Schools, science museums and exhibitors of teaching robots want a machine that draws a crowd and then explains itself. They need a table-top humanoid robot, driven by servos, that plays a toy drum kit. Visitors should see a whole player: it turns its head, leans to the drums, bends its knees and taps its feet, standing on its own two feet. It need not walk.

The buyer already owns the kit. It has a middle drum 198 mm across, side drums of 150 mm and a cymbal of 180 mm, about 240, 260 and 420 mm above the table. The robot must play at least the middle drum, one side drum and the cymbal.

Staff load new pieces over USB without opening the robot, and change the battery between shows without tools. One switch must stop every drive, and the piece must not resume by itself when power returns. It is used indoors, in dry rooms up to 30 °C.

| Target | Value |
|---|---|
| Volume | 200 a year |
| Factory cost, without drums | €900 at most |
| Standing height, to the crown | 430 mm at most |
| Mass, without drums | 2.5 kg at most |
| Payload | 50 g in each hand |
| Tempo, hands alternating | 150 strokes a minute or more |
| Supply | 11.1 V pack; a 12 V mains supply for all-day shows |
| Playing time on one charge | 25 minutes or more |
| Stability, with payload | stands on a table tilted 3° |
| Static discharge at the USB port | 8 kV contact, IEC 61000-4-2 |

---

**What the drums ask of the arms**

I start with the kit, because it can't change. With the robot close in front of it, the near edge of the cymbal is about 220 mm from the right shoulder. I make the arm 76 mm from shoulder roll to the twist horn, 19 mm on to the elbow and 140 mm from there to the stick's tip. That gives a reach of about 235 mm.

Three axes an arm would be cheaper: two at the shoulder and one at the elbow. But then the shoulder fixes the plane in which the elbow swings, and an arm turned in toward a drum strikes across the head. A twist axis above the elbow lets the stick come down on the skin, so each arm gets four.

With the arm level, the shoulder carries three servos at 10, 50 and 105 mm (0.10 N m), sheet and stick (about 0.05) and 50 g at the tip (0.05 × 9.81 × 0.235 = 0.12). That is 0.27 N m. A drum stroke turns the elbow 42.5° in 0.36 s, or 118°/s on average and about 185°/s at its peak.

**Legs that stand and tap**

Legs bolted to a base plate would save ten servos, but the brief wants knees and feet that move. Pitch axes alone would leave the ankles 64 mm apart. With roll at hip and ankle the legs spread 9°, the soles stay flat and the ankles stand about 120 mm apart. So each leg has five axes and the head one: 19 in all.

In the playing stance I estimate the mass centre 216 mm up and 21 mm ahead of the ankles, or 29 mm with both payloads. Each ankle then holds 2.2 × 9.81 × 0.029 / 2 = 0.31 N m. Sag and uneven sharing may bring that to 0.42, and strokes to peaks of 0.7.

A standard 40 × 20 × 40 mm metal-geared servo stalls at 1.47 N m and turns 375°/s at 6 V. I count on a third of stall, 0.5 N m, for continuous work. Smaller servos would do for head and elbows, but they would bring a second set of brackets and spares. One size, in two versions of the case, means 3,800 a year, which serves the cost aim.

At hip and ankle two servos lie flat on each other between two cross plates. Roll and pitch axes are then one case width apart, 20 mm, and the same plate serves all eight places. Thigh and shin are 65 and 68 mm long.

**A frame without tooling**

The frame has 22 different sheet shapes. Moulding them in plastic at, say, €3,000 a tool would cost €66,000, or €330 a robot in the first year. That is over a third of the cost aim. Laser-cut and bent aluminium 5052-H32 needs at most a plain mandrel under a bend and can be changed after the first show. It asks for bends with an inside radius of one thickness, flanges long enough to grip, and reliefs where a bend stops beside a flat. Most pieces are 1.5 mm; cover, tray and hood are 1 mm and the feet 2 mm.

The hands are 2.5 mm. A stick caught under a rim stalls the elbow at 1.47 / 0.131 = 11 N on the tip. At the hand's neck, about 11 mm wide, that force acts 100 mm away: 11 × 100 / (11 × 2.5² / 6) = 96 MPa, plus some twist. In 1.5 mm sheet bending alone would reach about 270 MPa, over the 193 at which it yields.

**Getting a fork over a servo**

A servo's shaft alone would carry side load badly in the legs. Fourteen joints therefore sit in forks, with the horn on one side and a 3 × 8 × 4 mm flanged bearing on the other. The horn's collar, 7.9 mm across and 1.2 mm high, centres the fork. Cheeks can't be sprung open over that, so I set them 52 mm apart. The servo measures 40 + 4.4 + 6 + 1.2 = 51.6 mm over boss and collar. The fork goes on 1.4 mm to one side, then slides onto the collar. The bearing follows from outside, with its screw. Head, shoulder pitch and arm twist ride on the servo's own bearings.

The spline has 25 teeth and the horn four holes, so a bracket can be set in steps of 3.6°, within 1.8° of its zero. The controller stores the rest.

**Power, leads and the stop**

Nineteen servos take 38 A at stall and 13 A at rated torque. A regulator turns the pack's 11.1 V into 6 V, at 25 A continuous and 50 A peak. It bolts to the chest plate, which spreads its heat, and slots vent both plate and cover. Each servo has its own resettable fuse on the controller. Drumming should take about 4 A at 6 V, or 24 W. A 1.5 Ah pack holds 16.7 Wh, which after losses and a reserve gives about 30 minutes.

The pack slides into a felt-lined tray from the left and stands 5 mm proud for the fingers. A hook-and-loop strap holds it. The robot's half of the T plug is tied to an arm of the pelvis; hanging loose it would lie in the left arm's way. A 12 V mains supply fits the same plug.

The switch sits in the cover's left side at the waist, away from the arms. It cuts the logic supply and the regulator's enable input, so the servos lose power whatever the software does. After switch-on nothing moves until the start button is pressed. The USB data lines pass a surge array before the bridge chip.

Stopped servos don't hold the robot up, so a cord holds it from behind. It hooks into a cable tie 4.8 mm wide, closed through two slots in the chest frame's deck beside the neck. The tie holds 220 N, ten times the robot's weight; the 2.5 mm ties of the leads would hold 80. The adjustable cord and a clamp for the table's rear edge come in the box; the model shows only the tie. Staff leave 500 mm of table free behind the robot and at both sides, as a fall that way lays the crown about 400 mm from the soles. They draw the cord in to 20 mm of slack. Toward the drums it then comes taut at a lean of about 4°, while the robot with its payload would tip at atan((54 − 29) / 216) = 7°.

The ankles' leads climb the inner sides of the legs in sleeves, and arm leads hang in loops under the shoulders. Ties on the back plate take the pull off the plugs. The head's lead leaves the cover through a keyhole with a 4.5 mm throat, so it stays plugged in when the cover comes off.

**Order of building**

Servos are centred before their horns go on. Hip and ankle blocks, knees and feet are built as units and joined into legs. The chest frame takes the shoulder servos and head, then back plate, pelvis with tray, the cord's tie, chest plate and controller. Legs and arms follow, then leads, cover and battery. For service, the cord is unhooked, and four screws and the head lead's grommet come out to free the cover.

**Check against the brief**

- Volume: met; beyond plain bending mandrels for the tray and the upper arm, the sheet needs no tools of its own.
- Cost: not costed; servos, sheet, controller and assembly are to be priced at 200 a year against the €900 before release. One servo size, sheet without moulds and repeated plates serve it.
- Height: met, 384 mm with straight legs.
- Mass: met on an estimate of 2.1 kg; to be weighed.
- Payload: 0.27 N m at the shoulder and an estimated 0.42 at the ankle, against 0.5. While one foot taps, the other ankle may briefly hold 2.2 × 9.81 × 0.029 = 0.63, and more at a stroke. That and the heating over a full show are to be tested. On a table tilted 3° toward the drums, 216 × tan 3° = 11 mm more lever and 5 mm of sag bring each ankle to 2.2 × 9.81 × 0.045 / 2 = 0.49, even with equal sharing. That leaves no margin: the stance must be trimmed back for such a table, or the ankles need stronger servos.
- Tempo: met, one stroke every 0.36 s, 167 a minute.
- A whole player: met; head, hips, knees and ankles all move. That it stays up while a foot taps is to be tested.
- Kit: met for the middle drum, left side drum and cymbal. The taught piece leaves out the right side drum.
- Supply: met for the 11.1 V pack. 12 V lies under a full pack's 12.6 V, so the same plug and regulator take it; the mains supply is still to be chosen, for the 22 A drawn with all servos stalled.
- Playing time: about 30 minutes, to be tested.
- Battery change without tools: met; strap and plug open by hand. The parked left arm hangs in the pack's way and is swung forward first.
- USB with the cover on: met, through a 13 mm notch for a 10.6 mm plug.
- Tilt: the pads reach 54 mm ahead of the ankles. With 5 mm of sag and 4 mm for strokes, atan((54 − 29 − 9) / 216) = 4°; to be tested.
- Stop and no restart: the circuit meets the first, the controller's program the second; to be tested.
- Static discharge and 30 °C rooms: to be tested.

Some weak spots stay open. There are no brakes, so the robot sags when stopped; a long press of the start button parks it upright first. If the switch is thrown in mid-piece or the supply fails, there is no time for that, and without its cord 2.1 kg could topple off the table onto a visitor. The sum for the cord takes the legs as stiff, though they sag. Before release it is to be tried in falls to every side. The buyer has yet to say whether staff will always hook it on and can keep that much table free. Nothing is sealed. If all servos stalled at once they would ask more than the regulator's continuous rating, and I rely on their 3 s cut-out; whether the regulator bears 38 A that long must be settled with its maker. On the controller a few plane-connected pins lack thermal spokes and will solder slowly unless the board is preheated; the layout must gain them, or preheating go into the soldering instructions.

design.py (build123d, millimetres) builds the pieces and their assembly, and ends with product, the parts list, where each made piece names the folder of its shop programs. Its other words: bodies: what moves as one, the first standing still; joins: how the copies of a body hold; joints: a tree, each at 0 in the pose drawn; flexible: thin and springy; cables: drawn only; order: each copy with the way it comes from, and how far; show: about six seconds of the product at work; beside: lies by the product; yearly: how many are made in a year; spec: the ratings, loads, sizes and flows of such a product; drives: what moves each axis; tools: tool points with their payload. Part 1 of 3:

FILE: design.py
"""Table-top humanoid drummer: 19 servos in a frame of bent, anodised aluminium sheet."""
import math
from collections import defaultdict

from build123d import *


# Sheet; every bend has an inside radius of one thickness
T, T_COVER, T_FOOT, T_HAND, T_PAD, T_FOAM, T_FELT = 1.5, 1.0, 2.0, 2.5, 1.0, 3.0, 1.0  # the hand bears a stalled stroke
M2_CLEAR, M25_CLEAR, M3_CLEAR = 2.4, 2.9, 3.4  # ISO 273 medium
BEND_PLAY = 0.25  # where a bent U goes over something; its screws spring it shut
CLINCH_HOLE, STUD_HOLE = 4.2, 3.0  # self-clinching nuts, standoffs and studs

# Standard-size servo: output along z, top face at z = 0, long end toward +x
SERVO_NEAR, SERVO_FAR, SERVO_W, SERVO_H, SERVO_EDGE = 10, 30, 20, 40, 1.6
SERVO_SEAMS, CASE_BOLT_IN, CASE_BOLT = (-10, -32), 2.5, (3.2, 2.8, 1.2)  # the four screws that close it: counterbore, head, depth
COLLAR_D, COLLAR_H, COLLAR_HOLE = 12, 1.5, 12.5
BOSS_D, BOSS_H, BOSS_TIP, BOSS_HOLE = 9, 4.4, 4.4, 9.3  # pivot boss opposite the output
LUG_X, LUG_Y, LUG_IN, LUG_DEPTH = 22, 5, 4, 5.5  # M2.5 inserts in top, bottom and ends
SIDE_LUG_X, SIDE_LUG_SPAN = -6, 8  # two more in each side, either way from the middle
LEAD_X, LEAD_Z, LEAD_D, LEAD_H = 14, -24, 5, 4  # lead outlets
LEAD_WINDOW = (6, 9)  # passes a servo plug
SHAFT_D, SHAFT_DEEP = 7, 8
SPLINE_TEETH, SPLINE_TIP, SPLINE_ROOT, SPLINE_PLAY = 25, 5.9, 5.4, 0.04  # 25T servo spline

# The 25T disc horn that comes with each servo, and the flanged bearing F693 opposite it
HORN_D, HORN_HUB, HORN_SEAT, HORN_DISC, HORN_TOP, HORN_PCD, HORN_EDGE, HORN_CLEAR = 20, 9, 1.8, 3, 6, 14, 0.3, 8
PILOT_D, PILOT_H = HORN_CLEAR - 0.1, 1.2  # the horn's collar, which centres the bracket
SIDESTEP = PILOT_H + 0.2  # a fork passes its servo this far off its place; there is 1.6 of room at the pivot boss
BEARING_BORE, BEARING_D, BEARING_W, BEARING_FLANGE, BEARING_LIP = 3, 8, 4, 9.5, 0.9
BEARING_SEAT = 8.02  # reamed: the bearing slips in by hand, and its flange and the pivot screw keep it there
LEAD_IN = 0.3  # chamfer at the mouth of each seat and socket
HORN_MOUTH = SPLINE_ROOT + 2 * LEAD_IN + 0.2
FORK_IN = SERVO_H / 2 + HORN_TOP  # half the span between a fork's cheeks
FORK_OUT = FORK_IN + T
NOSE_R = 11

# Legs
HIP_X, CROSS, LEG_OFFSET, THIGH, SHIN = 32, 20, 6, 65, 68
BLOCK_Y = (SERVO_NEAR - SERVO_FAR) / 2  # middle of a servo block, behind its pitch axis
LEG_FORK_H, LEG_FORK_W, LEG_NOSE_R, LEG_FORK_STEP = 30, 28, 12, 10
STUD_X, HIP_STUD_Y, FOOT_STUD_Y = 5, (-7, 7), (-25, 5)
HEEL_X, HEEL_Z, HEEL_LAP = 8, 20, 15
THIGH_WEB_Y, THIGH_WEB, THIGH_HEEL = 12.5, (-21, -52.5), (3.5, -44)
STRAP_X, STRAP_Z = 10, -26.5
SHIN_WEB_Y, SHIN_WEB = 17.5, (-13, -47)
SHIN_SLOT, SHIN_SLOT_PITCH, SHIN_SLOT_Z, SHIN_SLOT_ROWS = (11, 3), (19, 8), -29, 3
FOOT_X, FOOT_Y, FOOT_R, FOOT_RIM, FOOT_CORNER = (-30, 45), (-52, 58), 8, 10, 12
FOOT_SLOT, FOOT_SLOT_PITCH, FOOT_SLOT_Y = (14, 7), 23, 34
PAD_INSET = 2 * T_FOOT  # the pad reaches to the bends of the rims
SLEEVE_D, SLEEVE_BORE, SLEEVE_L = 6, 4.8, 36
THIGH_TIE_Z, SHIN_TIE_Z, TIE_W, TIE_T, TIE_HEAD = -16.5, -54.5, 2.5, 1, (4.7, 3.6)

# Torso: origin between the hip roll axes
CHEST_X, CHEST_LOW, CHEST_TOP, CHEST_WING = 56.5, 69.5, 130.5, -47.5
CORE_REAR, CORE_FRONT, CORE_X, CORE_FLANGE = -17, 33, 44, 15
CORE_SCREW_X, BACK_X = 28, 34.5
CORE_SCREW_Z = (LEG_FORK_H + 10, CHEST_TOP - 10)
SHOULDER_Y, SHOULDER_Z, NECK_Y = -2, CHEST_TOP - T - SERVO_NEAR, 18
SAFETY_AT, SAFETY_BRIDGE, SAFETY_SLOT, SAFETY_EYE, SAFETY_TIE_W = (44, 16.5), 7, (6, 2), 10, 4.8  # the safety cord's tie; 220 N on its bridge asks 63 MPa of the deck
COVER_Y, COVER_X, WAIST_X, WAIST_LOW, WAIST_TOP, COVER_LIP = -50.5, CHEST_X + BEND_PLAY + T_COVER, 36.5, 40, {1: 60, -1: 68}, 10
TONGUE_Z, TONGUE_PLAY, EAR_X, EAR_Z = {1: (47, 57), -1: (47, 63)}, 0.6, 40, (44, 66.5)  # the waist's flanges end in slots of the back plate
COVER_SCREW_Y, COVER_SCREW_Z = -41, (84, 120)
VENT, VENT_PITCH, VENT_Z, VENT_ROWS = (25, 3), (46, 10.3), 105, 4
CHEST_VENT, CHEST_VENT_PITCH = (20, 3), 82  # on both sides of the regulator
BOARD_L, BOARD_W, BOARD_T, BOARD_R, BOARD_Z, BOARD_HOLES, BOARD_HOLE = 80, 47, 1.6, 2, 103, (38, 39), 3.2
STANDOFF_L = 6
BOARD_FACE = CORE_REAR - STANDOFF_L - BOARD_T
HEADER_X, HEADER_PITCH, HEADER_ROWS, PIN_PITCH, PIN, PIN_HOLE, PIN_OUT, PIN_TAIL = 34, 4.2, 10, 2.54, 0.64, 1.0, 6, 3
PLUG, PLUG_KEY, SHROUD, SOCKET_PLAY = (7.9, 2.6, 14), 0.7, (9.5, 4, 10), 0.1  # JR servo plug, 2.54 pitch, and its socket
XH_SOCKET, XH_FLOOR, XH_PLUG, XH_RIB, XH_PITCH, XH_AT = (7.4, 5.8, 7), 2, (5.7, 4.1, 7.8), 0.8, 2.5, ((17.5, -2.3), (17.5, 5))  # JST XH, 2 poles
XH_POLES = {"PACK": -1, "SWITCHED": 1}  # the side of each logic plug, along x, on which that net's pole lies
USB, USB_MOUTH, USB_AT, USB_NOTCH = (7.5, 5.4, 2.5), (6.9, 1.85), (-31, 20.8), (13, -31.5)  # micro-B socket, and the cover's notch for a 10.6 x 8.5 plug
BUTTON, BUTTON_AT, BUTTON_AXIS, PLUNGER_D, PLUNGER_L = (7.5, 3.5, 7), (-10, 19.5), 4, 3.5, 9.3  # angled tactile switch
TERMINAL_Y, TERMINAL_PITCH, TERMINAL_MOUTH = -17, 5.08, (5.3, 5)  # its wires go in this far below its pins and above the board
GROMMET_Z, GROMMET, HEAD_GROMMET_Y, HEAD_GROMMET = 71, (14, 10, 18, 2), -39, (8, 5, 12, 1.8)  # hole, bore, flange, lip
THROAT = 4.5  # of the head grommet's keyhole: it passes the lead, but not the grommet
LOOM, LOOM_SLOT, LEG_LOOM_AT, ARM_LOOM_AT = (5, 3.4), (2, 3.6), (8, 52), {1: (28, 64), -1: (28, 73)}  # ties that take the pull off the plugs
POWER_LOOM, POWER_LOOM_AT, POWER_LANE_X = (6.2, 3.2), (-27.5, 63.5), -40  # the tie of the two supply leads, and where they pass the back plate
BATTERY, BATTERY_X, BATTERY_Y, BATTERY_R, PACK_PROUD = (86, 22, 34), -2, 5, 3, 5
TRAY_PLAY, TRAY_LIP, TRAY_STUD_X, LINER = 0.4, 22, 9, (80, 18)
BELT_W, BELT_T, BELT_Z, BELT_STUD_X, BELT_END, HOOK_L, WASHER = 10, 1, 48.5, -18, 8, 40, (3.2, 7, 0.5)  # the pack's strap
REGULATOR, REGULATOR_Z, REGULATOR_HOLES = (55, 40, 18), 93, 44
SWITCH_RIM, SWITCH_CUT, SWITCH_DEPTH, SWITCH_TAB, SWITCH_TABS, SWITCH_AT = (21, 15, 2), (19.2, 13), 12.5, (0.8, 4.8, 7.5), (0, 7), (-33, 55)
SWITCH_PANEL, SWITCH_TILT = (0.8, 2.5), 10  # thinnest and thickest panel that it snaps into
HOLDER, HOLDER_X, HOLDER_Z, HOLDER_HOLES = (20, 18, 14), -26, 61, 10  # for two fuses
FUSE, FUSE_PITCH, BLADE, BLADE_PITCH = (9, 3.8, 11), 9, (6.5, 0.8, 2.8), 8  # mini blade fuse
# The T plug is tied down at the left of the waist, within the shoulders' width; hanging loose it would lie in the arm's way
POWER_PLUG, POWER_PLUG_AT, POLE_PITCH, PLUG_BLADE, BALANCE_PLUG = (8, 10, 13), (-53, -34), 6, (0.8, 7, 3.8), (10, 8, 4)  # each half, and where they meet
PLUG_GROOVE, PLUG_TIE_Y, PACK_TIE_Y = (3, 0.5), -40.5, -17
SEAT_X, SEAT_Y, SEAT_ROOT, RELIEF = (-58, -48.5), (-46, -34.5), (-10, 0), 2  # the pelvis's arm that carries it
PACK_LEAD, PACK_LEAD_Z, PACK_BEND = 3, 60, 9.5
LEAD, POWER_LEAD, LEAD_BEND, LEAD_PITCH = 1.5, 2.4, 6.5, 1.6
HOOD_REAR, HOOD_FACE, MOUTH, MOUTH_Z = 10, 32, (10, 2), -16  # face

# Arms
SHOULDER_FORK_H, SHOULDER_FORK_W, ELBOW_FORK_H, ELBOW_FORK_W = 30, 30, 19, 24
UPPER_ARM = SERVO_FAR + SERVO_H  # roll axis to the twist servo's top face
TWIST_Y = SERVO_H / 2 - SERVO_NEAR
ARM_IN, GUSSET_TOE, GUSSET_TOP = 11.5, 9, 7
HAND_HEEL, HAND_WRIST, HAND_NECK, PALM_AT, PALM_TILT, PALM_L, PALM_X, HAND_TIP = (7, -11), -31, (-42, -8), (-31.5, 3), 11, 32, -13, 7
STICK_D, STICK_L, STICK_X, TIP_D, TIP_L, TIP_SOCKET = 6, 100, -2, 11, 16, 8
DOWEL_PLAY = 0.2
CLAMP, CLAMP_R, CLAMP_AT, CLAMP_SCREWS, CLAMP_GAP, HAND_TIE_AT, TIE_SLOT = (18, 16, 8), 2, 10, 12, 0.5, 22, (2.5, 3.6)  # clamp and slots

# Toy drum kit, bought as it is sold
KIT_AT, KIT_TURN, KIT_TILT, KIT_TILT_TO = (136, 244), 60, 10, -90
DRUM_D, DRUM_H, DRUM_Z, DRUM_LUGS, DRUM_PHASE = 198, 100, 146, 5, 54
TOM_D, TOM_H, TOM_LUGS, TOM_PHASE, TOM_RISE, TOM_OUT, TOM_WAYS = 150, 76, 4, 0, 36, 185, (112, 250)
HOOP_T, HOOP_H, HOOP_RIM, DRUM_WALL, LUG_D = 4, 10, (2, 5), 2, 6
ROD_D, ROD_WAY, ROD_LEAN, ROD_TOP, CYMBAL_D, CYMBAL_H, CYMBAL_LIP, CYMBAL_NUT = 6, 165, 8, 172, 180, 12, 2, 8
HUB_D, HUB_Z, POST_D, STUB_D, STUB_Z, TRIPOD_W = 40, (32, 82), 20, 28, 8, 17
TRIPOD_TOP, TRIPOD_UNDER = [(12, 80), (44, 72), (71, 57), (96, 39), (113, 22)], [(95, 19), (70, 30), (41, 34), (12, 32)]
TRIPOD_TOE, TRIPOD_SHOE = (128, 110), 2
KNOB_D, KNOB_X, KNOB_Z, KNOB_STEM, WING, WING_AT = 24, (24, 42), 106, 8, (4, 5, 18), (0, -12, 11)

# Pose, in degrees from the straight stance with hanging arms. It leans from the hips, which stay over the ankles:
# the mass centre lies 21 ahead of them, 29 with the payload, and the pads reach to 54; an ankle holds 0.3 N m, 0.42 with the payload
LEAN, SPREAD, HIP_BEND, KNEE_BEND, HEAD_TURN = 8, 9, 8, 3, 0
ARM_POSE = {1: (110, 29, -11, 6), -1: (82, 41, -3, 47)}  # pitch, roll, twist, elbow of the right and the left arm

X, Y, Z = Vector(1, 0, 0), Vector(0, 1, 0), Vector(0, 0, 1)
UP, DOWN = (Align.CENTER, Align.CENTER, Align.MIN), (Align.CENTER, Align.CENTER, Align.MAX)
HORN_HOLES = [(HORN_PCD / 2 * a, HORN_PCD / 2 * b) for a, b in ((1, 0), (0, 1), (-1, 0), (0, -1))]
LUG_Z = (-LUG_IN, LUG_IN - SERVO_H)
LUG_SPAN = SERVO_H / 2 - LUG_IN
CROSS_HOLES = [(LUG_X, e * LUG_Y) for e in (1, -1)] + [(LEG_OFFSET + a * LUG_SPAN, e * LUG_Y - CROSS) for a in (1, -1) for e in (1, -1)]
HEADERS = [(s * HEADER_X, (k - (HEADER_ROWS - 1) / 2) * HEADER_PITCH) for s in (1, -1) for k in range(HEADER_ROWS)][:-1]
BOARD_SCREWS = [(a * BOARD_HOLES[0] / 2, b * BOARD_HOLES[1] / 2) for a in (1, -1) for b in (1, -1)]
CORE_SCREWS = [(a * CORE_SCREW_X, z) for z in CORE_SCREW_Z for a in (1, -1)]
HIP_STUDS = [(a * STUD_X, y) for a in (1, -1) for y in HIP_STUD_Y]
LOOM_TIES = [((s * x, z), turn) for s in (1, -1) for (x, z), turn in ((LEG_LOOM_AT, 0), (ARM_LOOM_AT[s], 90))]
FOOT_STUDS = [(a * STUD_X, y) for a in (1, -1) for y in FOOT_STUD_Y]
TRAY_STUDS = [(a * TRAY_STUD_X, BATTERY_Y) for a in (1, -1)]
CHEST_SCREWS = [(x + a * span / 2, z) for x, z, span in ((0, REGULATOR_Z, REGULATOR_HOLES), (HOLDER_X, HOLDER_Z, HOLDER_HOLES)) for a in (1, -1)]
TRAY_FLOOR = LEG_FORK_H + T + T_COVER
TRAY_ROOF, TRAY_HALF = TRAY_FLOOR + BATTERY[2] + 2 * T_FELT + TRAY_PLAY, BATTERY[1] / 2 + T_FELT + TRAY_PLAY
PACK_END, TRAY_STOP = BATTERY_X - BATTERY[0] / 2, BATTERY_X + BATTERY[0] / 2 + T_FOAM
TRAY_MOUTH, TRAY_END, TRAY_BACK = PACK_END + PACK_PROUD, PACK_END + BATTERY[0], BATTERY_Y - TRAY_HALF - T_COVER


# ---------------------------------------------------------------- modelling aids
def at_x(x):
    """Sketch plane with coordinates (y, z)."""
    return Plane.YZ.offset(x)


def at_y(y):
    """Sketch plane with coordinates (x, z)."""
    return Plane.XZ.offset(-y)


def at_z(z):
    return Plane.XY.offset(z)


def seat(at, z_dir, x_dir=None):
    return Location(Plane(at, x_dir=x_dir, z_dir=z_dir))


def outline(*corners):
    """A face through corners (u, v), or (u, v, radius) where it is rounded."""
    with BuildSketch() as face:
        Polygon(*[c[:2] for c in corners], align=None)
        for c in corners:
            if len(c) > 2:
                fillet(face.vertices().sort_by_distance((c[0], c[1], 0))[0], c[2])
    return face.sketch


def panel(u0, u1, v0, v1, r0=0, r1=0):
    """A rectangle; r0 rounds the corners at v0, r1 those at v1."""
    return outline(*[c if c[2] else c[:2] for c in ((u0, v0, r0), (u1, v0, r0), (u1, v1, r1), (u0, v1, r1))])


def holes(d, places):
    with BuildSketch() as faces:
        with Locations(*places):
            Circle(d / 2)
    return faces.sketch


def horn_pattern(u=0, v=0, centre=BEARING_SEAT):
    """Seat for the bearing or for the collar of a 25T disc horn, and that horn's four holes."""
    return holes(centre, [(u, v)]) + holes(M2_CLEAR, [(u + a, v + b) for a, b in HORN_HOLES])


def bend(corner, leg_a, leg_b, length, t=T):
    """Adds a right-angled bend. corner is the middle of the line where the inner faces would meet, and the legs leave it."""
    with BuildSketch(Plane(corner, x_dir=leg_a, z_dir=leg_a.cross(leg_b))) as quarter:
        with Locations((t, t)):
            Circle(2 * t)
            Circle(t, mode=Mode.SUBTRACT)
        Rectangle(2 * t, 2 * t, mode=Mode.INTERSECT)
    extrude(quarter.sketch, amount=length / 2, both=True)


def chamfer_seats(part, across):
    """Lead-in of the bearing seats, on the outside of the cheeks."""
    rims = part.edges().filter_by(GeomType.CIRCLE).filter_by(lambda e: math.isclose(2 * e.radius, BEARING_SEAT))
    chamfer(rims.filter_by(lambda e: math.isclose(abs(e.arc_center.dot(across)), FORK_OUT)), LEAD_IN)


def cheek(top, width, nose, step=0, centre=BEARING_SEAT):
    """A fork's cheek from v = top down round its pivot: tapered, or parallel with a step at that height."""
    with BuildSketch() as face:
        if step:
            flare = width / 2 - nose
            add(outline((-nose, 0), (nose, 0), (nose, step), (width / 2, step + 2 * flare), (width / 2, top), (-width / 2, top), (-width / 2, step + 2 * flare), (-nose, step)))
        else:
            lean = math.atan2(top, width / 2) - math.acos(nose / math.hypot(top, width / 2))
            u, v = nose * math.cos(lean), nose * math.sin(lean)
            add(outline((-u, v), (u, v), (width / 2, top), (-width / 2, top)))
        Circle(nose)
        add(horn_pattern(centre=centre), mode=Mode.SUBTRACT)
    return face.sketch


def fork(height, width, nose, web_holes, step=0):
    """U bracket: pivot along y through the origin, the web's outer face at z = height."""
    with BuildPart() as part:
        with BuildSketch(at_z(height - T)):
            Rectangle(width, 2 * (FORK_IN - T))
            add(web_holes, mode=Mode.SUBTRACT)
        extrude(amount=T)
        for e in (1, -1):
            bend((0, e * FORK_IN, height - T), -e * Y, -Z, width)
            with BuildSketch(at_y(e * FORK_IN)):
                add(cheek(height - 2 * T, width, nose, step))
            extrude(amount=T, dir=e * Y)
        chamfer_seats(part, Y)
    return part.part


def spline(play=0):
    pitch = math.pi / SPLINE_TEETH
    radii = ((SPLINE_TIP + play) / 2, (SPLINE_ROOT + play) / 2)
    return [(radii[k % 2] * math.cos(k * pitch), radii[k % 2] * math.sin(k * pitch)) for k in range(2 * SPLINE_TEETH)]


def mirrored(right, plane=Plane.YZ):
    with BuildPart() as part:
        add(right)
        mirror(about=plane, mode=Mode.REPLACE)
    return part.part


# ---------------------------------------------------------------- torso
def make_chest_frame():
    """Deck with the neck's horn pattern, two shoulder walls, and a flange for the back plate and for the chest plate."""
    inner, deck = CHEST_X - T, CHEST_TOP - T
    rear, front = CORE_REAR + 2 * T, CORE_FRONT - 2 * T
    with BuildPart() as part:
        with BuildSketch(at_z(deck)):
            add(panel(T - inner, inner - T, rear, front))
            add(horn_pattern(0, NECK_Y, HORN_CLEAR), mode=Mode.SUBTRACT)
            with Locations(SAFETY_AT):  # two slots for the safety cord's tie
                with GridLocations(0, SAFETY_BRIDGE + SAFETY_SLOT[1], 1, 2):
                    Rectangle(*SAFETY_SLOT, mode=Mode.SUBTRACT)
            add(holes(M25_CLEAR, [(s * (inner + LUG_Z[1]), SHOULDER_Y + e * LUG_Y) for s in (1, -1) for e in (1, -1)]), mode=Mode.SUBTRACT)
        extrude(amount=T)
        for s in (1, -1):
            bend((s * inner, (rear + front) / 2, deck), -s * X, -Z, front - rear)
            with BuildSketch(at_x(s * inner)):
                wing = deck - 2 * T
                add(outline((rear, deck - T), (rear, wing), (CHEST_WING, wing, 2), (CHEST_WING, CHEST_LOW, 2), (CORE_FRONT, CHEST_LOW, 2), (CORE_FRONT, wing), (front, wing), (front, deck - T)))
                add(holes(COLLAR_HOLE, [(SHOULDER_Y, SHOULDER_Z)]), mode=Mode.SUBTRACT)
                add(holes(M25_CLEAR, [(SHOULDER_Y + e * LUG_Y, SHOULDER_Z - LUG_X) for e in (1, -1)]), mode=Mode.SUBTRACT)
                add(holes(CLINCH_HOLE, [(COVER_SCREW_Y, z) for z in COVER_SCREW_Z]), mode=Mode.SUBTRACT)
            extrude(amount=T, dir=s * X)
        for y, e in ((CORE_REAR + T, -1), (CORE_FRONT - T, 1)):
            bend((0, y, deck), -e * Y, -Z, 2 * CORE_X)
            with BuildSketch(at_y(y)):
                add(panel(-CORE_X, CORE_X, CHEST_TOP - CORE_FLANGE, deck - T, r0=2))
                add(holes(CLINCH_HOLE, CORE_SCREWS[2:]), mode=Mode.SUBTRACT)
            extrude(amount=T, dir=e * Y)
    return part.part


def make_pelvis():
    """Channel that carries the battery tray, with studs for the hip forks; an arm lies on the left fork and seats the T plug"""
    floor, rear, front = LEG_FORK_H + T, CORE_REAR + 2 * T, CORE_FRONT - 2 * T
    (outer, neck), (tip, shoulder), inner = SEAT_X, SEAT_Y, -BACK_X - RELIEF
    with BuildPart() as part:
        with BuildSketch(at_z(LEG_FORK_H)):
            add(outline((CORE_X, rear), (CORE_X, front), (-CORE_X, front), (-CORE_X, SEAT_ROOT[1], 5), (neck, SEAT_ROOT[0], 5), (neck, shoulder, 1.5),
                        (outer, shoulder, 2), (outer, tip, 2), (inner, tip, 2), (inner, rear + RELIEF, 0.5), (-BACK_X, rear + RELIEF, 0.5), (-BACK_X, rear)))
            with Locations((POWER_PLUG_AT[0], PLUG_TIE_Y)):  # a slot and a notch for the plug's tie
                with GridLocations(POWER_PLUG[0] - 2 * PLUG_GROOVE[1] + LOOM_SLOT[0], 0, 2, 1):
                    Rectangle(*LOOM_SLOT, mode=Mode.SUBTRACT)
            add(holes(STUD_HOLE, [(s * HIP_X + x, y) for s in (1, -1) for x, y in HIP_STUDS]), mode=Mode.SUBTRACT)
            add(holes(M3_CLEAR, TRAY_STUDS), mode=Mode.SUBTRACT)
        extrude(amount=T)
        for y, e in ((CORE_REAR + T, -1), (CORE_FRONT - T, 1)):  # on the left the flanges leave room for the supply leads and the strap
            bend(((CORE_X - BACK_X) / 2, y, floor), -e * Y, Z, CORE_X + BACK_X)
            with BuildSketch(at_y(y)):
                add(panel(-BACK_X, CORE_X, floor + T, LEG_FORK_H + CORE_FLANGE, r1=2))
                add(holes(CLINCH_HOLE, CORE_SCREWS[:2]), mode=Mode.SUBTRACT)
            extrude(amount=T, dir=e * Y)
    return part.part


def make_battery_tray():
    """The pack slides in from the left up to the end stop, and stands proud for the fingers and for its strap"""
    t, half, middle, length = T_COVER, TRAY_HALF, (TRAY_MOUTH + TRAY_END) / 2, TRAY_END - TRAY_MOUTH
    rear, front = BATTERY_Y - half, BATTERY_Y + half
    with BuildPart() as part:
        with BuildSketch(at_z(TRAY_FLOOR)):
            add(panel(TRAY_MOUTH, TRAY_STOP - t, rear + t, front - t))
            add(holes(STUD_HOLE, TRAY_STUDS), mode=Mode.SUBTRACT)
        extrude(amount=-t)
        with BuildSketch(at_z(TRAY_ROOF)):
            add(panel(TRAY_MOUTH, TRAY_END, rear + t, front - t, r0=2))
        extrude(amount=t)
        for y, e, top, r in ((rear, -1, TRAY_FLOOR + TRAY_LIP, 1), (front, 1, TRAY_ROOF - t, 0)):
            bend((middle, y, TRAY_FLOOR), -e * Y, Z, length, t)
            with BuildSketch(at_y(y)):
                add(panel(TRAY_MOUTH, TRAY_END, TRAY_FLOOR + t, top, r1=r))
                if e < 0:
                    add(holes(STUD_HOLE, [(BELT_STUD_X, BELT_Z)]), mode=Mode.SUBTRACT)
            extrude(amount=t, dir=e * Y)
        bend((middle, front, TRAY_ROOF), -Y, -Z, length, t)
        bend((TRAY_STOP, BATTERY_Y, TRAY_FLOOR), -X, Z, 2 * (half - t), t)
        with BuildSketch(at_x(TRAY_STOP)):
            add(panel(rear + t, front - t, TRAY_FLOOR + t, TRAY_ROOF - t, r1=2))
        extrude(amount=t, dir=X)
    return part.part


def make_battery_pad():
    """On the tray's end stop; the strap draws the pack against it"""
    with BuildPart() as part:
        with BuildSketch():
            RectangleRounded(BATTERY[1] - BATTERY_R, BATTERY[2] - BATTERY_R, 2)
        extrude(amount=T_FOAM)
    return part.part


def make_battery_liner():
    """Self-adhesive felt on the tray's four walls, which keeps the pouch off the metal"""
    with BuildPart() as part:
        with BuildSketch():
            RectangleRounded(*LINER, 2)
        extrude(amount=T_FELT)
    return part.part


def make_back_plate():
    """Joins chest frame and pelvis and carries the controller; its two ears prop the cover's waist"""
    with BuildPart() as part:
        with BuildSketch(at_y(CORE_REAR)):
            half = [(BACK_X, LEG_FORK_H + 2 * T, 3), (BACK_X, EAR_Z[0], 1), (EAR_X, EAR_Z[0], 2), (EAR_X, EAR_Z[1], 2), (BACK_X, EAR_Z[1], 1), (BACK_X, CHEST_TOP - 2 * T, 3)]
            add(outline(*half, *[(-x, z, r) for x, z, r in half[::-1]]))
            for s, (z0, z1) in TONGUE_Z.items():
                with Locations((s * (WAIST_X - T_COVER / 2), (z0 + z1) / 2)):
                    Rectangle(T_COVER + TONGUE_PLAY, z1 - z0 + TONGUE_PLAY, mode=Mode.SUBTRACT)
            add(holes(M3_CLEAR, CORE_SCREWS), mode=Mode.SUBTRACT)
            add(holes(CLINCH_HOLE, [(x, BOARD_Z + z) for x, z in BOARD_SCREWS]), mode=Mode.SUBTRACT)
            add(holes(GROMMET[0], [(0, GROMMET_Z)]), mode=Mode.SUBTRACT)
            with Locations(*[Location(at, turn) for at, turn in LOOM_TIES]):
                with GridLocations(LOOM[0] + LOOM_SLOT[0], 0, 2, 1):
                    Rectangle(*LOOM_SLOT, mode=Mode.SUBTRACT)
            with Locations(POWER_LOOM_AT):
                with GridLocations(POWER_LOOM[0] + LOOM_SLOT[0], 0, 2, 1):
                    Rectangle(*LOOM_SLOT, mode=Mode.SUBTRACT)
        extrude(amount=T, dir=-Y)
    return part.part


def make_chest_plate():
    """Closes the front, carries the fuses, and spreads the regulator's heat"""
    low = LEG_FORK_H + 2 * T
    with BuildPart() as part:
        with BuildSketch(at_y(CORE_FRONT)):
            half = [(WAIST_X, low, 4), (WAIST_X, CHEST_LOW, 3), (CHEST_X, CHEST_LOW, 3), (CHEST_X, CHEST_TOP, 3)]
            add(outline(*half, *[(-x, z, r) for x, z, r in half[::-1]]))
            add(holes(M3_CLEAR, CORE_SCREWS + CHEST_SCREWS), mode=Mode.SUBTRACT)
            with Locations((0, REGULATOR_Z)):
                with GridLocations(CHEST_VENT_PITCH, VENT_PITCH[1], 2, VENT_ROWS):
                    SlotOverall(*CHEST_VENT, mode=Mode.SUBTRACT)
        extrude(amount=T, dir=Y)
    return part.part


def make_back_cover():
    """T-shaped lid over the controller, with two columns of vents."""
    t, inner, rim = T_COVER, COVER_Y + T_COVER, CORE_REAR - T
    wide, waist, top, low = COVER_X - 2 * t, WAIST_X - 2 * t, CHEST_TOP - 2 * t, WAIST_LOW + 2 * t
    with BuildPart() as part:
        with BuildSketch(at_y(inner)):
            half = [(waist, low), (waist, CHEST_LOW, 1), (wide, CHEST_LOW), (wide, top)]
            add(outline(*half, *[(-c[0], *c[1:]) for c in half[::-1]]))
            with Locations((0, VENT_Z)):
                with GridLocations(*VENT_PITCH, 2, VENT_ROWS):
                    SlotOverall(*VENT, mode=Mode.SUBTRACT)
        extrude(amount=t, dir=-Y)
        bend((0, inner, top + t), -Z, Y, 2 * wide, t)
        with BuildSketch(at_z(top + t)):
            add(panel(-wide, wide, inner + t, rim, r1=1))
            add(holes(HEAD_GROMMET[0], [(0, HEAD_GROMMET_Y)]), mode=Mode.SUBTRACT)
            with Locations((0, rim)):  # the head's lead slips through the throat, so it stays plugged in when the cover comes off
                Rectangle(THROAT, 2 * (rim - HEAD_GROMMET_Y), mode=Mode.SUBTRACT)
            with Locations((BUTTON_AT[0], rim)):  # start button and USB socket are reached from above
                SlotCenterToCenter(2 * (rim - BOARD_FACE + BUTTON_AXIS), PLUNGER_D + 1, rotation=90, mode=Mode.SUBTRACT)
            with Locations((USB_AT[0], rim)):
                RectangleRounded(USB_NOTCH[0], 2 * (rim - USB_NOTCH[1]), 2, mode=Mode.SUBTRACT)
        extrude(amount=t)
        bend((0, inner, low - t), Z, Y, 2 * waist, t)
        with BuildSketch(at_z(low - t)):
            add(panel(-waist, waist, inner + t, COVER_Y + COVER_LIP, r1=2))
        extrude(amount=-t)
        for s in (1, -1):
            bend((s * (wide + t), inner, (CHEST_LOW + top) / 2), -s * X, Y, top - CHEST_LOW, t)
            with BuildSketch(at_x(s * (wide + t))):
                add(outline((inner + t, CHEST_LOW), (rim, CHEST_LOW, 2), (rim, top, 2), (inner + t, top)))
                add(holes(M3_CLEAR, [(COVER_SCREW_Y, z) for z in COVER_SCREW_Z]), mode=Mode.SUBTRACT)
            extrude(amount=t, dir=s * X)
            high, (z0, z1), edge = WAIST_TOP[s], TONGUE_Z[s], rim - 2 * BEND_PLAY
            bend((s * (waist + t), inner, (low + high) / 2), -s * X, Y, high - low, t)
            with BuildSketch(at_x(s * (waist + t))):
                add(outline((inner + t, low), (edge, low, 2), (edge, z0), (CORE_REAR, z0, 1), (CORE_REAR, z1, 1), (edge, z1), (edge, high, 2), (inner + t, high)))
                if s < 0:
                    with Locations(SWITCH_AT):
                        Rectangle(*SWITCH_CUT, mode=Mode.SUBTRACT)  # cut-out of a 21 x 15 rocker switch
            extrude(amount=t, dir=s * X)
    return part.part


def make_controller():
    """Bare board of the 19-channel servo controller"""
    with BuildPart() as part:
        with BuildSketch():
            RectangleRounded(BOARD_L, BOARD_W, BOARD_R)
            add(holes(BOARD_HOLE, BOARD_SCREWS), mode=Mode.SUBTRACT)
            add(holes(PIN_HOLE, [(x + k * PIN_PITCH, y) for x, y in HEADERS for k in (-1, 0, 1)]), mode=Mode.SUBTRACT)
        extrude(amount=BOARD_T)
    return part.part


def make_head_hood():
    """Lies over the upturned head servo, in that servo's coordinates; its two front screws are the eyes."""
    t, face = T_COVER, -SERVO_NEAR - BEND_PLAY
    with BuildPart() as part:
        with BuildSketch(at_z(-SERVO_H)):
            add(panel(face + t, SERVO_FAR - t, -SERVO_W / 2, SERVO_W / 2))
        extrude(amount=-t)
        for x, e, drop in ((SERVO_FAR, 1, HOOD_REAR), (face, -1, HOOD_FACE)):
            bend((x, 0, -SERVO_H), -e * X, Z, SERVO_W, t)
            with BuildSketch(at_x(x)):
                add(panel(-SERVO_W / 2, SERVO_W / 2, t - SERVO_H, drop - SERVO_H, r1=3))
                add(holes(M25_CLEAR, [(a * LUG_Y, LUG_Z[1]) for a in (1, -1)]), mode=Mode.SUBTRACT)
                with Locations((0, MOUTH_Z)):
                    SlotOverall(*MOUTH, mode=Mode.SUBTRACT)
            extrude(amount=t, dir=e * X)
    return part.part


# ---------------------------------------------------------------- legs
def make_hip_fork():
    return fork(LEG_FORK_H, LEG_FORK_W, LEG_NOSE_R, holes(M3_CLEAR, [(x, y - BLOCK_Y) for x, y in HIP_STUDS]), LEG_FORK_STEP)


def make_cross_plate():
    """Ties a roll servo (about the origin) to the pitch servo that lies across it."""
    w, inner, outer = SERVO_W / 2, LEG_OFFSET - SERVO_H / 2, LEG_OFFSET + SERVO_H / 2
    with BuildPart() as part:
        with BuildSketch():
            add(outline((-SERVO_NEAR, w, 6), (-SERVO_NEAR, -w + 2, 2), (inner, -w - 2, 2), (inner, -CROSS - w, 2), (outer, -CROSS - w, 2), (outer, w, 2)))
            add(holes(M25_CLEAR, CROSS_HOLES), mode=Mode.SUBTRACT)
            Circle(COLLAR_HOLE / 2, mode=Mode.SUBTRACT)
            with Locations((LEAD_X, 0)):
                RectangleRounded(*LEAD_WINDOW, 2, mode=Mode.SUBTRACT)
        extrude(amount=T / 2, both=True)
    return part.part


def make_thigh():
    """Channel, open to the rear; the hip pitch axis runs along x through the origin."""
    top, low = THIGH_WEB
    with BuildPart() as part:
        with BuildSketch(at_y(THIGH_WEB_Y)):
            add(panel(T - FORK_IN, FORK_IN - T, low, top))
            add(holes(M3_CLEAR, [(e * STRAP_X, STRAP_Z) for e in (1, -1)]), mode=Mode.SUBTRACT)
        extrude(amount=T, dir=Y)
        for s in (1, -1):
            bend((s * FORK_IN, THIGH_WEB_Y, (top + low) / 2), -s * X, -Y, top - low)
            with BuildSketch(at_x(s * FORK_IN)):
                edge = THIGH_WEB_Y - T
                add(outline((NOSE_R, 0), (-NOSE_R, 0), (-NOSE_R, THIGH_HEEL[1], 3), (THIGH_HEEL[0], low), (edge, low), (edge, top + 1.5), (NOSE_R - 1, top + 1.5), (NOSE_R - 1, top + 6), (NOSE_R, top + 8)))
                Circle(NOSE_R)
                add(horn_pattern(), mode=Mode.SUBTRACT)
            extrude(amount=T, dir=s * X)
        chamfer_seats(part, X)
    return part.part


def make_knee_strap():
    """Wraps the knee servo and hangs it on the thigh's web; the knee axis runs along x through the origin."""
    w, rear, low = SERVO_H / 2, -SERVO_W / 2, -SERVO_NEAR - BEND_PLAY
    with BuildPart() as part:
        with BuildSketch(at_y(rear)):
            add(panel(-w, w, low + T, SERVO_FAR - T))
            add(holes(M25_CLEAR, [(e * SIDE_LUG_SPAN, SIDE_LUG_X) for e in (1, -1)]), mode=Mode.SUBTRACT)
        extrude(amount=T, dir=-Y)
        bend((0, rear, low), Z, Y, 2 * w)
        with BuildSketch(at_z(low)):
            add(panel(-w, w, rear + T, 0, r1=2))
            add(holes(M25_CLEAR, [(e * LUG_SPAN, -LUG_Y) for e in (1, -1)]), mode=Mode.SUBTRACT)
        extrude(amount=-T)
        bend((0, rear, SERVO_FAR), -Z, Y, 2 * w)
        with BuildSketch(at_z(SERVO_FAR)):
            add(panel(-w, w, rear + T, THIGH_WEB_Y - 2 * T))
            add(holes(M25_CLEAR, [(e * LUG_SPAN, a * LUG_Y) for e in (1, -1) for a in (1, -1)]), mode=Mode.SUBTRACT)
        extrude(amount=T)
        bend((0, THIGH_WEB_Y - T, SERVO_FAR + T), -Y, Z, 2 * w)
        with BuildSketch(at_y(THIGH_WEB_Y)):
            add(panel(-w, w, SERVO_FAR + 2 * T, THIGH + THIGH_WEB[0], r1=2))
            add(holes(CLINCH_HOLE, [(e * STRAP_X, THIGH + STRAP_Z) for e in (1, -1)]), mode=Mode.SUBTRACT)
        extrude(amount=T, dir=-Y)
    return part.part


def make_shin():
    """Channel with a slotted web; the knee axis runs along x through the origin."""
    top, low = SHIN_WEB
    edge = SHIN_WEB_Y - T
    flare = edge - NOSE_R
    with BuildPart() as part:
        with BuildSketch(at_y(SHIN_WEB_Y)):
            add(panel(T - FORK_IN, FORK_IN - T, low, top))
            with Locations((0, SHIN_SLOT_Z)):
                with GridLocations(*SHIN_SLOT_PITCH, 2, SHIN_SLOT_ROWS):
                    SlotOverall(*SHIN_SLOT, mode=Mode.SUBTRACT)
        extrude(amount=T, dir=Y)
        for s in (1, -1):
            bend((s * FORK_IN, SHIN_WEB_Y, (top + low) / 2), -s * X, -Y, top - low)
            with BuildSketch(at_x(s * FORK_IN)):
                add(outline((NOSE_R, 0), (-NOSE_R, 0), (-NOSE_R, -SHIN), (NOSE_R, -SHIN), (NOSE_R, low - flare, 2), (edge, low), (edge, top), (NOSE_R, top + 2 * flare, 4)))
                add(holes(2 * NOSE_R, [(0, 0), (0, -SHIN)]))
                add(horn_pattern() + horn_pattern(0, -SHIN), mode=Mode.SUBTRACT)
            extrude(amount=T, dir=s * X)
        chamfer_seats(part, X)
    return part.part


def make_ankle_fork():
    """Lies web up here, as the hip fork does: a full cheek in front, and behind a low flange for the heel cheek."""
    web, rear = LEG_FORK_H - T, T - FORK_IN
    with BuildPart() as part:
        with BuildSketch(at_z(web)):
            add(panel(-LEG_FORK_W / 2, LEG_FORK_W / 2, rear + T, FORK_IN - T))
            add(holes(M3_CLEAR, [(x, y - BLOCK_Y) for x, y in FOOT_STUDS]), mode=Mode.SUBTRACT)
        extrude(amount=T)
        bend((0, FORK_IN, web), -Y, -Z, LEG_FORK_W)
        with BuildSketch(at_y(FORK_IN)):
            add(cheek(web - T, LEG_FORK_W, LEG_NOSE_R, LEG_FORK_STEP))
        extrude(amount=T, dir=Y)
        bend((0, rear, web), Y, -Z, LEG_FORK_W)
        with BuildSketch(at_y(rear)):
            add(panel(-LEG_FORK_W / 2, LEG_FORK_W / 2, LEG_FORK_H - HEEL_LAP, web - T, r0=2))
            add(holes(CLINCH_HOLE, [(e * HEEL_X, HEEL_Z) for e in (1, -1)]), mode=Mode.SUBTRACT)
        extrude(amount=T, dir=-Y)
        chamfer_seats(part, Y)
    return part.part


def make_heel_cheek():
    with BuildPart() as part:
        with BuildSketch(at_y(-FORK_IN)):
            add(cheek(LEG_FORK_H - 0.5, LEG_FORK_W, LEG_NOSE_R, LEG_FORK_STEP, HORN_CLEAR))
            add(holes(M25_CLEAR, [(e * HEEL_X, HEEL_Z) for e in (1, -1)]), mode=Mode.SUBTRACT)
        extrude(amount=T, dir=-Y)
    return part.part


def foot_slots(x, y):
    with BuildSketch() as slots:
        with Locations((x, y)):
            with GridLocations(FOOT_SLOT_PITCH, 0, 2, 1):
                SlotOverall(*FOOT_SLOT)
    return slots.sketch


def make_right_foot():
    """Tray with four raised edges and flat corners; its floor's top is z = 0, under the ankle axes."""
    t, (x0, x1), (y0, y1) = T_FOOT, FOOT_X, FOOT_Y
    xm, ym = (x0 + x1) / 2, (y0 + y1) / 2
    rims = [(Vector(x0, ym), -X, y1 - y0), (Vector(x1, ym), X, y1 - y0), (Vector(xm, y0), -Y, x1 - x0), (Vector(xm, y1), Y, x1 - x0)]
    with BuildPart() as part:
        with BuildSketch():
            add(panel(x0, x1, y0, y1, FOOT_R, FOOT_R))
            add(holes(STUD_HOLE, FOOT_STUDS) + foot_slots(xm, FOOT_SLOT_Y), mode=Mode.SUBTRACT)
            for middle, out, side in rims:
                half = side / 2 - FOOT_CORNER - t
                with Locations(Location(middle, math.degrees(math.atan2(out.Y, out.X)))):
                    Rectangle(4 * t, 2 * half, mode=Mode.SUBTRACT)
                    with Locations((0, half + t / 2), (0, -half - t / 2)):
                        SlotOverall(6 * t, t, mode=Mode.SUBTRACT)  # bend reliefs
        extrude(amount=-t)
        for middle, out, side in rims:
            half = side / 2 - FOOT_CORNER - t
            bend(middle - t * out, -out, Z, 2 * half, t)
            with BuildSketch(Plane(middle - t * out, x_dir=Z.cross(out), z_dir=out)):
                add(panel(-half, half, t, FOOT_RIM - t, r1=3))
            extrude(amount=t)
    return part.part


def make_left_foot():
    return mirrored(make_right_foot())


def make_sole_pad():
    """Rubber against slipping"""
    with BuildPart() as part:
        with BuildSketch():
            RectangleRounded(FOOT_X[1] - FOOT_X[0] - 2 * PAD_INSET, FOOT_Y[1] - FOOT_Y[0] - 2 * PAD_INSET, FOOT_R / 2)
            add(foot_slots(0, FOOT_SLOT_Y - sum(FOOT_Y) / 2), mode=Mode.SUBTRACT)
        extrude(amount=T_PAD)
    return part.part


# ---------------------------------------------------------------- arms
def make_shoulder_fork():
    return fork(SHOULDER_FORK_H, SHOULDER_FORK_W, NOSE_R, horn_pattern(centre=HORN_CLEAR))


def make_elbow_fork():
    return fork(ELBOW_FORK_H, ELBOW_FORK_W, NOSE_R, horn_pattern(centre=HORN_CLEAR))


def make_upper_arm():
    """Cradle of the roll and twist servos with two triangular gussets; the roll axis runs along y, the arm along -z."""
    floor, w = -SERVO_H / 2, ARM_IN - T
    with BuildPart() as part:
        with BuildSketch(at_y(floor)):
            add(panel(-w, w, -UPPER_ARM, SERVO_NEAR, r0=2))
            Circle(BOSS_HOLE / 2, mode=Mode.SUBTRACT)
            add(holes(M25_CLEAR, [(e * LUG_Y, z) for e in (1, -1) for z in (-LUG_X, LUG_IN - UPPER_ARM)]), mode=Mode.SUBTRACT)
            with Locations((0, -LEAD_X), (0, -UPPER_ARM - LEAD_Z)):
                RectangleRounded(*LEAD_WINDOW[::-1], 2, mode=Mode.SUBTRACT)
        extrude(amount=T, dir=-Y)
        for s in (1, -1):
            bend((s * ARM_IN, floor, (SERVO_NEAR - SERVO_FAR) / 2), -s * X, Y, SERVO_NEAR + SERVO_FAR)
            with BuildSketch(at_x(s * ARM_IN)):
                add(outline((floor + T, SERVO_NEAR), (floor + GUSSET_TOE, SERVO_NEAR, 2), (-floor, GUSSET_TOP - SERVO_FAR, 2), (-floor, -SERVO_FAR, 2), (floor + T, -SERVO_FAR)))
            extrude(amount=T, dir=s * X)
    return part.part


def make_arm_link():
    """Ties the same two servos on the horn's side."""
    rows = (-LUG_X, -SERVO_FAR - LUG_IN)
    with BuildPart() as part:
        with BuildSketch(at_y(SERVO_H / 2)):
            add(panel(-SERVO_W / 2, SERVO_W / 2, rows[1] - 4.5, rows[0] + 4.5, 2, 2))
            add(holes(M25_CLEAR, [(e * LUG_Y, z) for e in (1, -1) for z in rows]), mode=Mode.SUBTRACT)
        extrude(amount=T, dir=Y)
    return part.part


# The palm's top face: x as the hand's, y along the stick from its butt, z up toward the stick
PALM_WAY = Vector(0, math.sin(math.radians(PALM_TILT)), -math.cos(math.radians(PALM_TILT)))
PALM = Plane((0, PALM_AT[1], PALM_AT[0]), x_dir=X, z_dir=X.cross(PALM_WAY))


def make_right_hand():
    """Foot under the elbow servo, side plate, and a palm that carries the stick; the elbow axis runs along y."""
    t, floor = T_HAND, -SERVO_H / 2
    w = ARM_IN - t
    side = lambda along, down: tuple(PALM.from_local_coords((0, along, -down)))[1:]
    with BuildPart() as part:
        with BuildSketch(at_y(floor)):
            add(outline((w, HAND_HEEL[0]), (-SERVO_W / 2, HAND_HEEL[0], 5), (-SERVO_W / 2, HAND_WRIST, 3), (w, HAND_WRIST)))
            Circle(BOSS_HOLE / 2, mode=Mode.SUBTRACT)
            add(holes(M25_CLEAR, [(e * LUG_Y, -LUG_X) for e in (1, -1)]), mode=Mode.SUBTRACT)
            with Locations((0, -LEAD_X)):
                RectangleRounded(*LEAD_WINDOW[::-1], 2, mode=Mode.SUBTRACT)
        extrude(amount=t, dir=-Y)
        bend((ARM_IN, floor, (HAND_HEEL[0] + HAND_WRIST) / 2), -X, Y, HAND_HEEL[0] - HAND_WRIST, t)
        with BuildSketch(at_x(ARM_IN)):
            add(outline((floor + t, HAND_HEEL[0]), (HAND_HEEL[1], HAND_HEEL[0], 2), (PALM_AT[1] - 4, -LEAD_X, 5), side(0, 2 * t), side(PALM_L, 2 * t),
                        (*side(PALM_L, 2 * t + HAND_TIP), 4), (HAND_NECK[1], HAND_NECK[0], 8), (floor + t, HAND_WRIST)))
        extrude(amount=t, dir=X)
        bend(PALM.from_local_coords((ARM_IN, PALM_L / 2, -t)), -X, -PALM.z_dir, PALM_L, t)
        with BuildSketch(PALM):
            add(outline((w, 0), (w, PALM_L), (PALM_X, PALM_L, 5), (PALM_X, 0, 2)))
            add(holes(CLINCH_HOLE, [(STICK_X + e * CLAMP_SCREWS / 2, CLAMP_AT) for e in (1, -1)]), mode=Mode.SUBTRACT)
            with Locations(*[(STICK_X + e * (STICK_D + TIE_SLOT[0]) / 2, HAND_TIE_AT) for e in (1, -1)]):
                Rectangle(*TIE_SLOT, mode=Mode.SUBTRACT)
        extrude(amount=-t)
    return part.part


def make_left_hand():
    return mirrored(make_right_hand())


def make_stick_clamp():
    """Saddle that two screws draw onto the stick; z = 0 is the palm."""
    with BuildPart() as part:
        with BuildSketch(at_z(CLAMP_GAP)):
            RectangleRounded(CLAMP[0], CLAMP[1], CLAMP_R)
            add(holes(M25_CLEAR, [(e * CLAMP_SCREWS / 2, 0) for e in (1, -1)]), mode=Mode.SUBTRACT)
        extrude(amount=CLAMP[2] - CLAMP_GAP)
        with BuildSketch(Plane.XZ):
            RectangleRounded(STICK_D + DOWEL_PLAY, 2 * STICK_D, STICK_D / 2)
        extrude(amount=CLAMP[1], both=True, mode=Mode.SUBTRACT)
    return part.part


def make_stick():
    with BuildPart() as part:
        Cylinder(STICK_D / 2, STICK_L, align=UP)
    return part.part


TIP_BORE, TIP_NECK = STICK_D + DOWEL_PLAY, 8.5


def make_stick_tip():
    """Olive, glued on the stick; z = 0 is its mouth."""
    with BuildPart() as part:
        with BuildSketch(Plane.XZ):
            with BuildLine():
                equator = TIP_L - TIP_D / 2
                Polyline((0, TIP_L), (0, TIP_SOCKET), (TIP_BORE / 2, TIP_SOCKET), (TIP_BORE / 2, LEAD_IN), (TIP_BORE / 2 + LEAD_IN, 0), (TIP_NECK / 2, 0))
                TangentArc((TIP_D / 2, equator), (TIP_NECK / 2, 0), tangent=(0, -1))
                TangentArc((TIP_D / 2, equator), (0, TIP_L), tangent=(0, 1))
            make_face()
        revolve(axis=Axis.Z)
    return part.part


# ---------------------------------------------------------------- bought parts
def make_horn():
    """Disc horn on a 25T spline, in the servo's coordinates."""
    c, mouth, collar = HORN_EDGE, HORN_MOUTH / 2, HORN_TOP + PILOT_H
    with BuildPart() as part:
        with BuildSketch(Plane.XZ):
            Polygon((0, HORN_SEAT + mouth), (mouth, HORN_SEAT), (HORN_HUB / 2, HORN_SEAT), (HORN_HUB / 2, HORN_DISC), (HORN_D / 2, HORN_DISC), (HORN_D / 2, HORN_TOP - c), (HORN_D / 2 - c, HORN_TOP),
                    (PILOT_D / 2, HORN_TOP), (PILOT_D / 2, collar - LEAD_IN), (PILOT_D / 2 - LEAD_IN, collar), (0, collar), align=None)
        revolve(axis=Axis.Z)
        with BuildSketch():
            Polygon(*spline(SPLINE_PLAY), align=None)
            add(holes(2, HORN_HOLES))
        extrude(amount=HORN_TOP, mode=Mode.SUBTRACT)
        Cylinder(M3_CLEAR / 2, collar, align=UP, mode=Mode.SUBTRACT)
    return part.part


def servo_threads(pivot):
    """Mouth and inward direction of each M2.5 hole."""
    ends = [(Vector(x, e * LUG_Y, z), way) for x, way in ((-SERVO_NEAR, X), (SERVO_FAR, -X)) for e in (1, -1) for z in LUG_Z]
    sides = [(Vector(SIDE_LUG_X, e * SERVO_W / 2, a * SIDE_LUG_SPAN - SERVO_H / 2), -e * Y) for e in (1, -1) for a in (1, -1)]
    return ends + sides * pivot + [(Vector(LUG_X, e * LUG_Y, z), way) for z, way in ((0, -Z), (-SERVO_H, Z))[:1 + pivot] for e in (1, -1)]

def servo_case(pivot):
    length, middle, (bore, head, sunk) = SERVO_NEAR + SERVO_FAR, (SERVO_FAR - SERVO_NEAR) / 2, CASE_BOLT
    bolts = [(x, e * (SERVO_W / 2 - CASE_BOLT_IN)) for x in (CASE_BOLT_IN - SERVO_NEAR, SERVO_FAR - CASE_BOLT_IN) for e in (1, -1)]
    with BuildPart() as part:
        with Locations((middle, 0, 0)):
            Box(length, SERVO_W, SERVO_H, align=DOWN)
        fillet(part.edges(), SERVO_EDGE)
        with BuildSketch(*[at_z(z) for z in SERVO_SEAMS]):  # seams of the three-part case
            with Locations((middle, 0)):
                Rectangle(length + 1, SERVO_W + 1)
                RectangleRounded(length - 0.6, SERVO_W - 0.6, SERVO_EDGE, mode=Mode.SUBTRACT)
        extrude(amount=0.4, mode=Mode.SUBTRACT)
        with BuildSketch(at_z(-SERVO_H)):  # heads of its four screws, sunk in the bottom
            add(holes(bore, bolts))
        extrude(amount=sunk, mode=Mode.SUBTRACT)
        with BuildSketch(at_z(sunk - SERVO_H)):
            with Locations(*bolts):
                Circle(head / 2)
                Rectangle(0.7 * head, head / 6, mode=Mode.SUBTRACT)
        extrude(amount=-sunk / 2)
        Cylinder(COLLAR_D / 2, COLLAR_H, align=UP)
        with Locations((0, 0, COLLAR_H)):
            Cylinder(SHAFT_D / 2 + 0.03, COLLAR_H + SHAFT_DEEP + 0.05, align=DOWN, mode=Mode.SUBTRACT)
        if pivot:
            with Locations((0, 0, -SERVO_H)):
                Cylinder(BOSS_D / 2, BOSS_H - 1, align=DOWN)
                Cylinder(BOSS_TIP / 2, BOSS_H, align=DOWN)
                with Locations((LEAD_X, 0, 0)):
                    Cylinder(LEAD_D / 2, LEAD_H, align=DOWN)
            with Locations((0, 0, -SERVO_H - BOSS_H)):
                Cylinder(1.5, LUG_DEPTH, align=UP, mode=Mode.SUBTRACT)
        else:
            with Locations(seat((SERVO_FAR, 0, LEAD_Z), X)):
                Cylinder(LEAD_D / 2, LEAD_H / 2, align=UP)
        with Locations(*[seat(at, way) for at, way in servo_threads(pivot)]):
            Cylinder(1.25, LUG_DEPTH, align=UP, mode=Mode.SUBTRACT)
    return part.part


def make_servo_case():
    return servo_case(True)


def make_plain_servo_case():
    return servo_case(False)


def make_servo_output():
    with BuildPart() as part:
        with Locations((0, 0, HORN_SEAT)):
            Cylinder(SHAFT_D / 2, HORN_SEAT + SHAFT_DEEP, align=DOWN)
        with BuildSketch(at_z(HORN_SEAT)):
            Polygon(*spline(), align=None)
        extrude(amount=HORN_TOP - HORN_SEAT - 0.2)
        with Locations((0, 0, HORN_TOP)):
            Cylinder(1.5, 8, align=DOWN, mode=Mode.SUBTRACT)
    return part.part


def ring(bore, d, height):
    with BuildPart() as part:
        Cylinder(d / 2, height, align=UP)
        Cylinder(bore / 2, height, align=UP, mode=Mode.SUBTRACT)
    return part.part


def make_bearing_inner_ring():
    return ring(BEARING_BORE, BOSS_TIP, BEARING_W)


def make_bearing_outer_ring():
    with BuildPart() as part:
        Cylinder(BEARING_D / 2, BEARING_W, align=UP)
        chamfer(part.edges().group_by(Axis.Z)[-1], 0.3)
        Cylinder(BEARING_FLANGE / 2, BEARING_LIP, align=UP)
        Cylinder(BOSS_TIP / 2 + 0.03, BEARING_W, align=UP, mode=Mode.SUBTRACT)
        with Locations((0, 0, 0), (0, 0, BEARING_W)):
            Cylinder(3.4, 0.6, mode=Mode.SUBTRACT)  # the shields lie below the rings
    return part.part


def make_pan_screw(d, length):
    """ISO 7045"""
    head, height = {2: (4, 1.6), 2.5: (5, 2.1), 3: (5.6, 2.4)}[d]
    with BuildPart() as part:
        Cylinder(head / 2, height, align=UP)
        fillet(part.edges().group_by(Axis.Z)[-1], height / 2)
        Cylinder(d / 2, length, align=DOWN)
        with BuildSketch(at_z(height)):
            Rectangle(d, d / 4)
            Rectangle(d / 4, d)
        extrude(amount=-0.6 * height, mode=Mode.SUBTRACT)
    return part.part


def make_horn_screw():
    """ISO 7380-2 M3 x 6"""
    with BuildPart() as part:
        Cylinder(3.45, 0.6, align=UP)
        Cylinder(2.6, 1.7, align=UP)
        fillet(part.edges().group_by(Axis.Z)[-1], 1)
        Cylinder(1.5, 6, align=DOWN)
        with BuildSketch(at_z(1.7)):
            RegularPolygon(1, 6, major_radius=False)
        extrude(amount=-1.1, mode=Mode.SUBTRACT)
    return part.part


def make_clinch_nut(d):
    with BuildPart() as part:
        Cylinder(3.15, 1.5, align=UP)
        Cylinder(CLINCH_HOLE / 2, 0.9, align=DOWN)
        Cylinder(d / 2, 4, mode=Mode.SUBTRACT)
    return part.part


def make_standoff():
    return ring(3, CLINCH_HOLE, STANDOFF_L)


def make_stud():
    with BuildPart() as part:
        Cylinder(STUD_HOLE / 2, 8, align=UP)
        chamfer(part.edges().group_by(Axis.Z)[-1], 0.35)
    return part.part


def make_lock_nut():
    """ISO 10511 M3"""
    with BuildPart() as part:
        with BuildSketch():
            RegularPolygon(2.75, 6, major_radius=False)
        extrude(amount=2.4)
        Cylinder(2.6, 4, align=UP)
        Cylinder(1.5, 4, align=UP, mode=Mode.SUBTRACT)
    return part.part


def plug_outline(play=0):
    """Two bevelled corners key a JR plug."""
    u, v = (PLUG[0] + play) / 2, (PLUG[1] + play) / 2
    return outline((u, v), (-u, v), (-u, PLUG_KEY - v), (PLUG_KEY - u, -v), (u - PLUG_KEY, -v), (u, PLUG_KEY - v))


def make_servo_header():
    """1 x 3 pins, 2.54 pitch, in a shroud that takes the plug one way only; z = 0 is the board's top."""
    with BuildPart() as part:
        Box(*SHROUD, align=UP)
        with BuildSketch(at_z(PIN_PITCH)):
            add(plug_outline(SOCKET_PLAY))
        extrude(amount=SHROUD[2], mode=Mode.SUBTRACT)
        chamfer(part.faces().sort_by(Axis.Z)[-1].inner_wires()[0].edges(), LEAD_IN)
        with Locations(*[(k * PIN_PITCH, 0, -PIN_TAIL) for k in (-1, 0, 1)]):
            Box(PIN, PIN, PIN_TAIL + PIN_PITCH + PIN_OUT, align=UP)
    return part.part


def make_servo_plug():
    with BuildPart() as part:
        with BuildSketch():
            add(plug_outline())
        extrude(amount=PLUG[2])
        with GridLocations(PIN_PITCH, 0, 3, 1):
            Box(PIN - 0.03, PIN - 0.03, PIN_OUT + 1, align=UP, mode=Mode.SUBTRACT)
    return part.part


def xh_outline(play=0):
    """Two ribs on one face key an XH plug."""
    with BuildSketch() as face:
        Rectangle(XH_PLUG[0] + play, XH_PLUG[1] + play)
        with Locations(*[(e * XH_PITCH / 2, XH_PLUG[1] / 2) for e in (1, -1)]):
            Rectangle(XH_RIB + play, XH_SOCKET[1] - XH_PLUG[1] + 2 * play)
    return face.sketch


def make_logic_socket():
    """JST XH, 2 poles; z = 0 is the board's top, and its tails are left off"""
    with BuildPart() as part:
        Box(*XH_SOCKET, align=UP)
        with BuildSketch(at_z(XH_FLOOR)):
            add(xh_outline(SOCKET_PLAY))
        extrude(amount=XH_SOCKET[2], mode=Mode.SUBTRACT)
        with GridLocations(XH_PITCH, 0, 2, 1):
            Box(PIN, PIN, XH_SOCKET[2] - 1, align=UP)
    return part.part


def make_logic_plug():
    with BuildPart() as part:
        with BuildSketch():
            add(xh_outline())
        extrude(amount=XH_PLUG[2])
        chamfer(part.faces().sort_by(Axis.Z)[0].edges(), LEAD_IN)
        with GridLocations(XH_PITCH, 0, 2, 1):
            Box(PIN - 0.03, PIN - 0.03, XH_SOCKET[2] - XH_FLOOR, align=UP, mode=Mode.SUBTRACT)
    return part.part


def make_usb_socket():
    """USB micro-B, its mouth toward +y; z = 0 is the board's top."""
    with BuildPart() as part:
        Box(*USB, align=UP)
        with BuildSketch(at_y(USB[1] / 2)):
            with Locations((0, USB[2] / 2)):
                Trapezoid(*USB_MOUTH, 70, rotation=180)
        extrude(amount=USB[1] - 1.5, dir=-Y, mode=Mode.SUBTRACT)
    return part.part


def make_start_button():
    """Angled tactile switch, its plunger toward +y; drawn at rest, without its tails"""
    with BuildPart() as part:
        with Locations((0, BUTTON[1] / 4, 0)):
            Box(*BUTTON, align=UP)
        with Locations(seat((0, 0, BUTTON_AXIS), Y)):
            Cylinder(PLUNGER_D / 2, PLUNGER_L, align=UP)
    return part.part


def rounded_box(size, r):
    with BuildPart() as part:
        Box(*size)
        fillet(part.edges(), r)
    return part.part


def make_battery():
    return rounded_box(BATTERY, BATTERY_R)
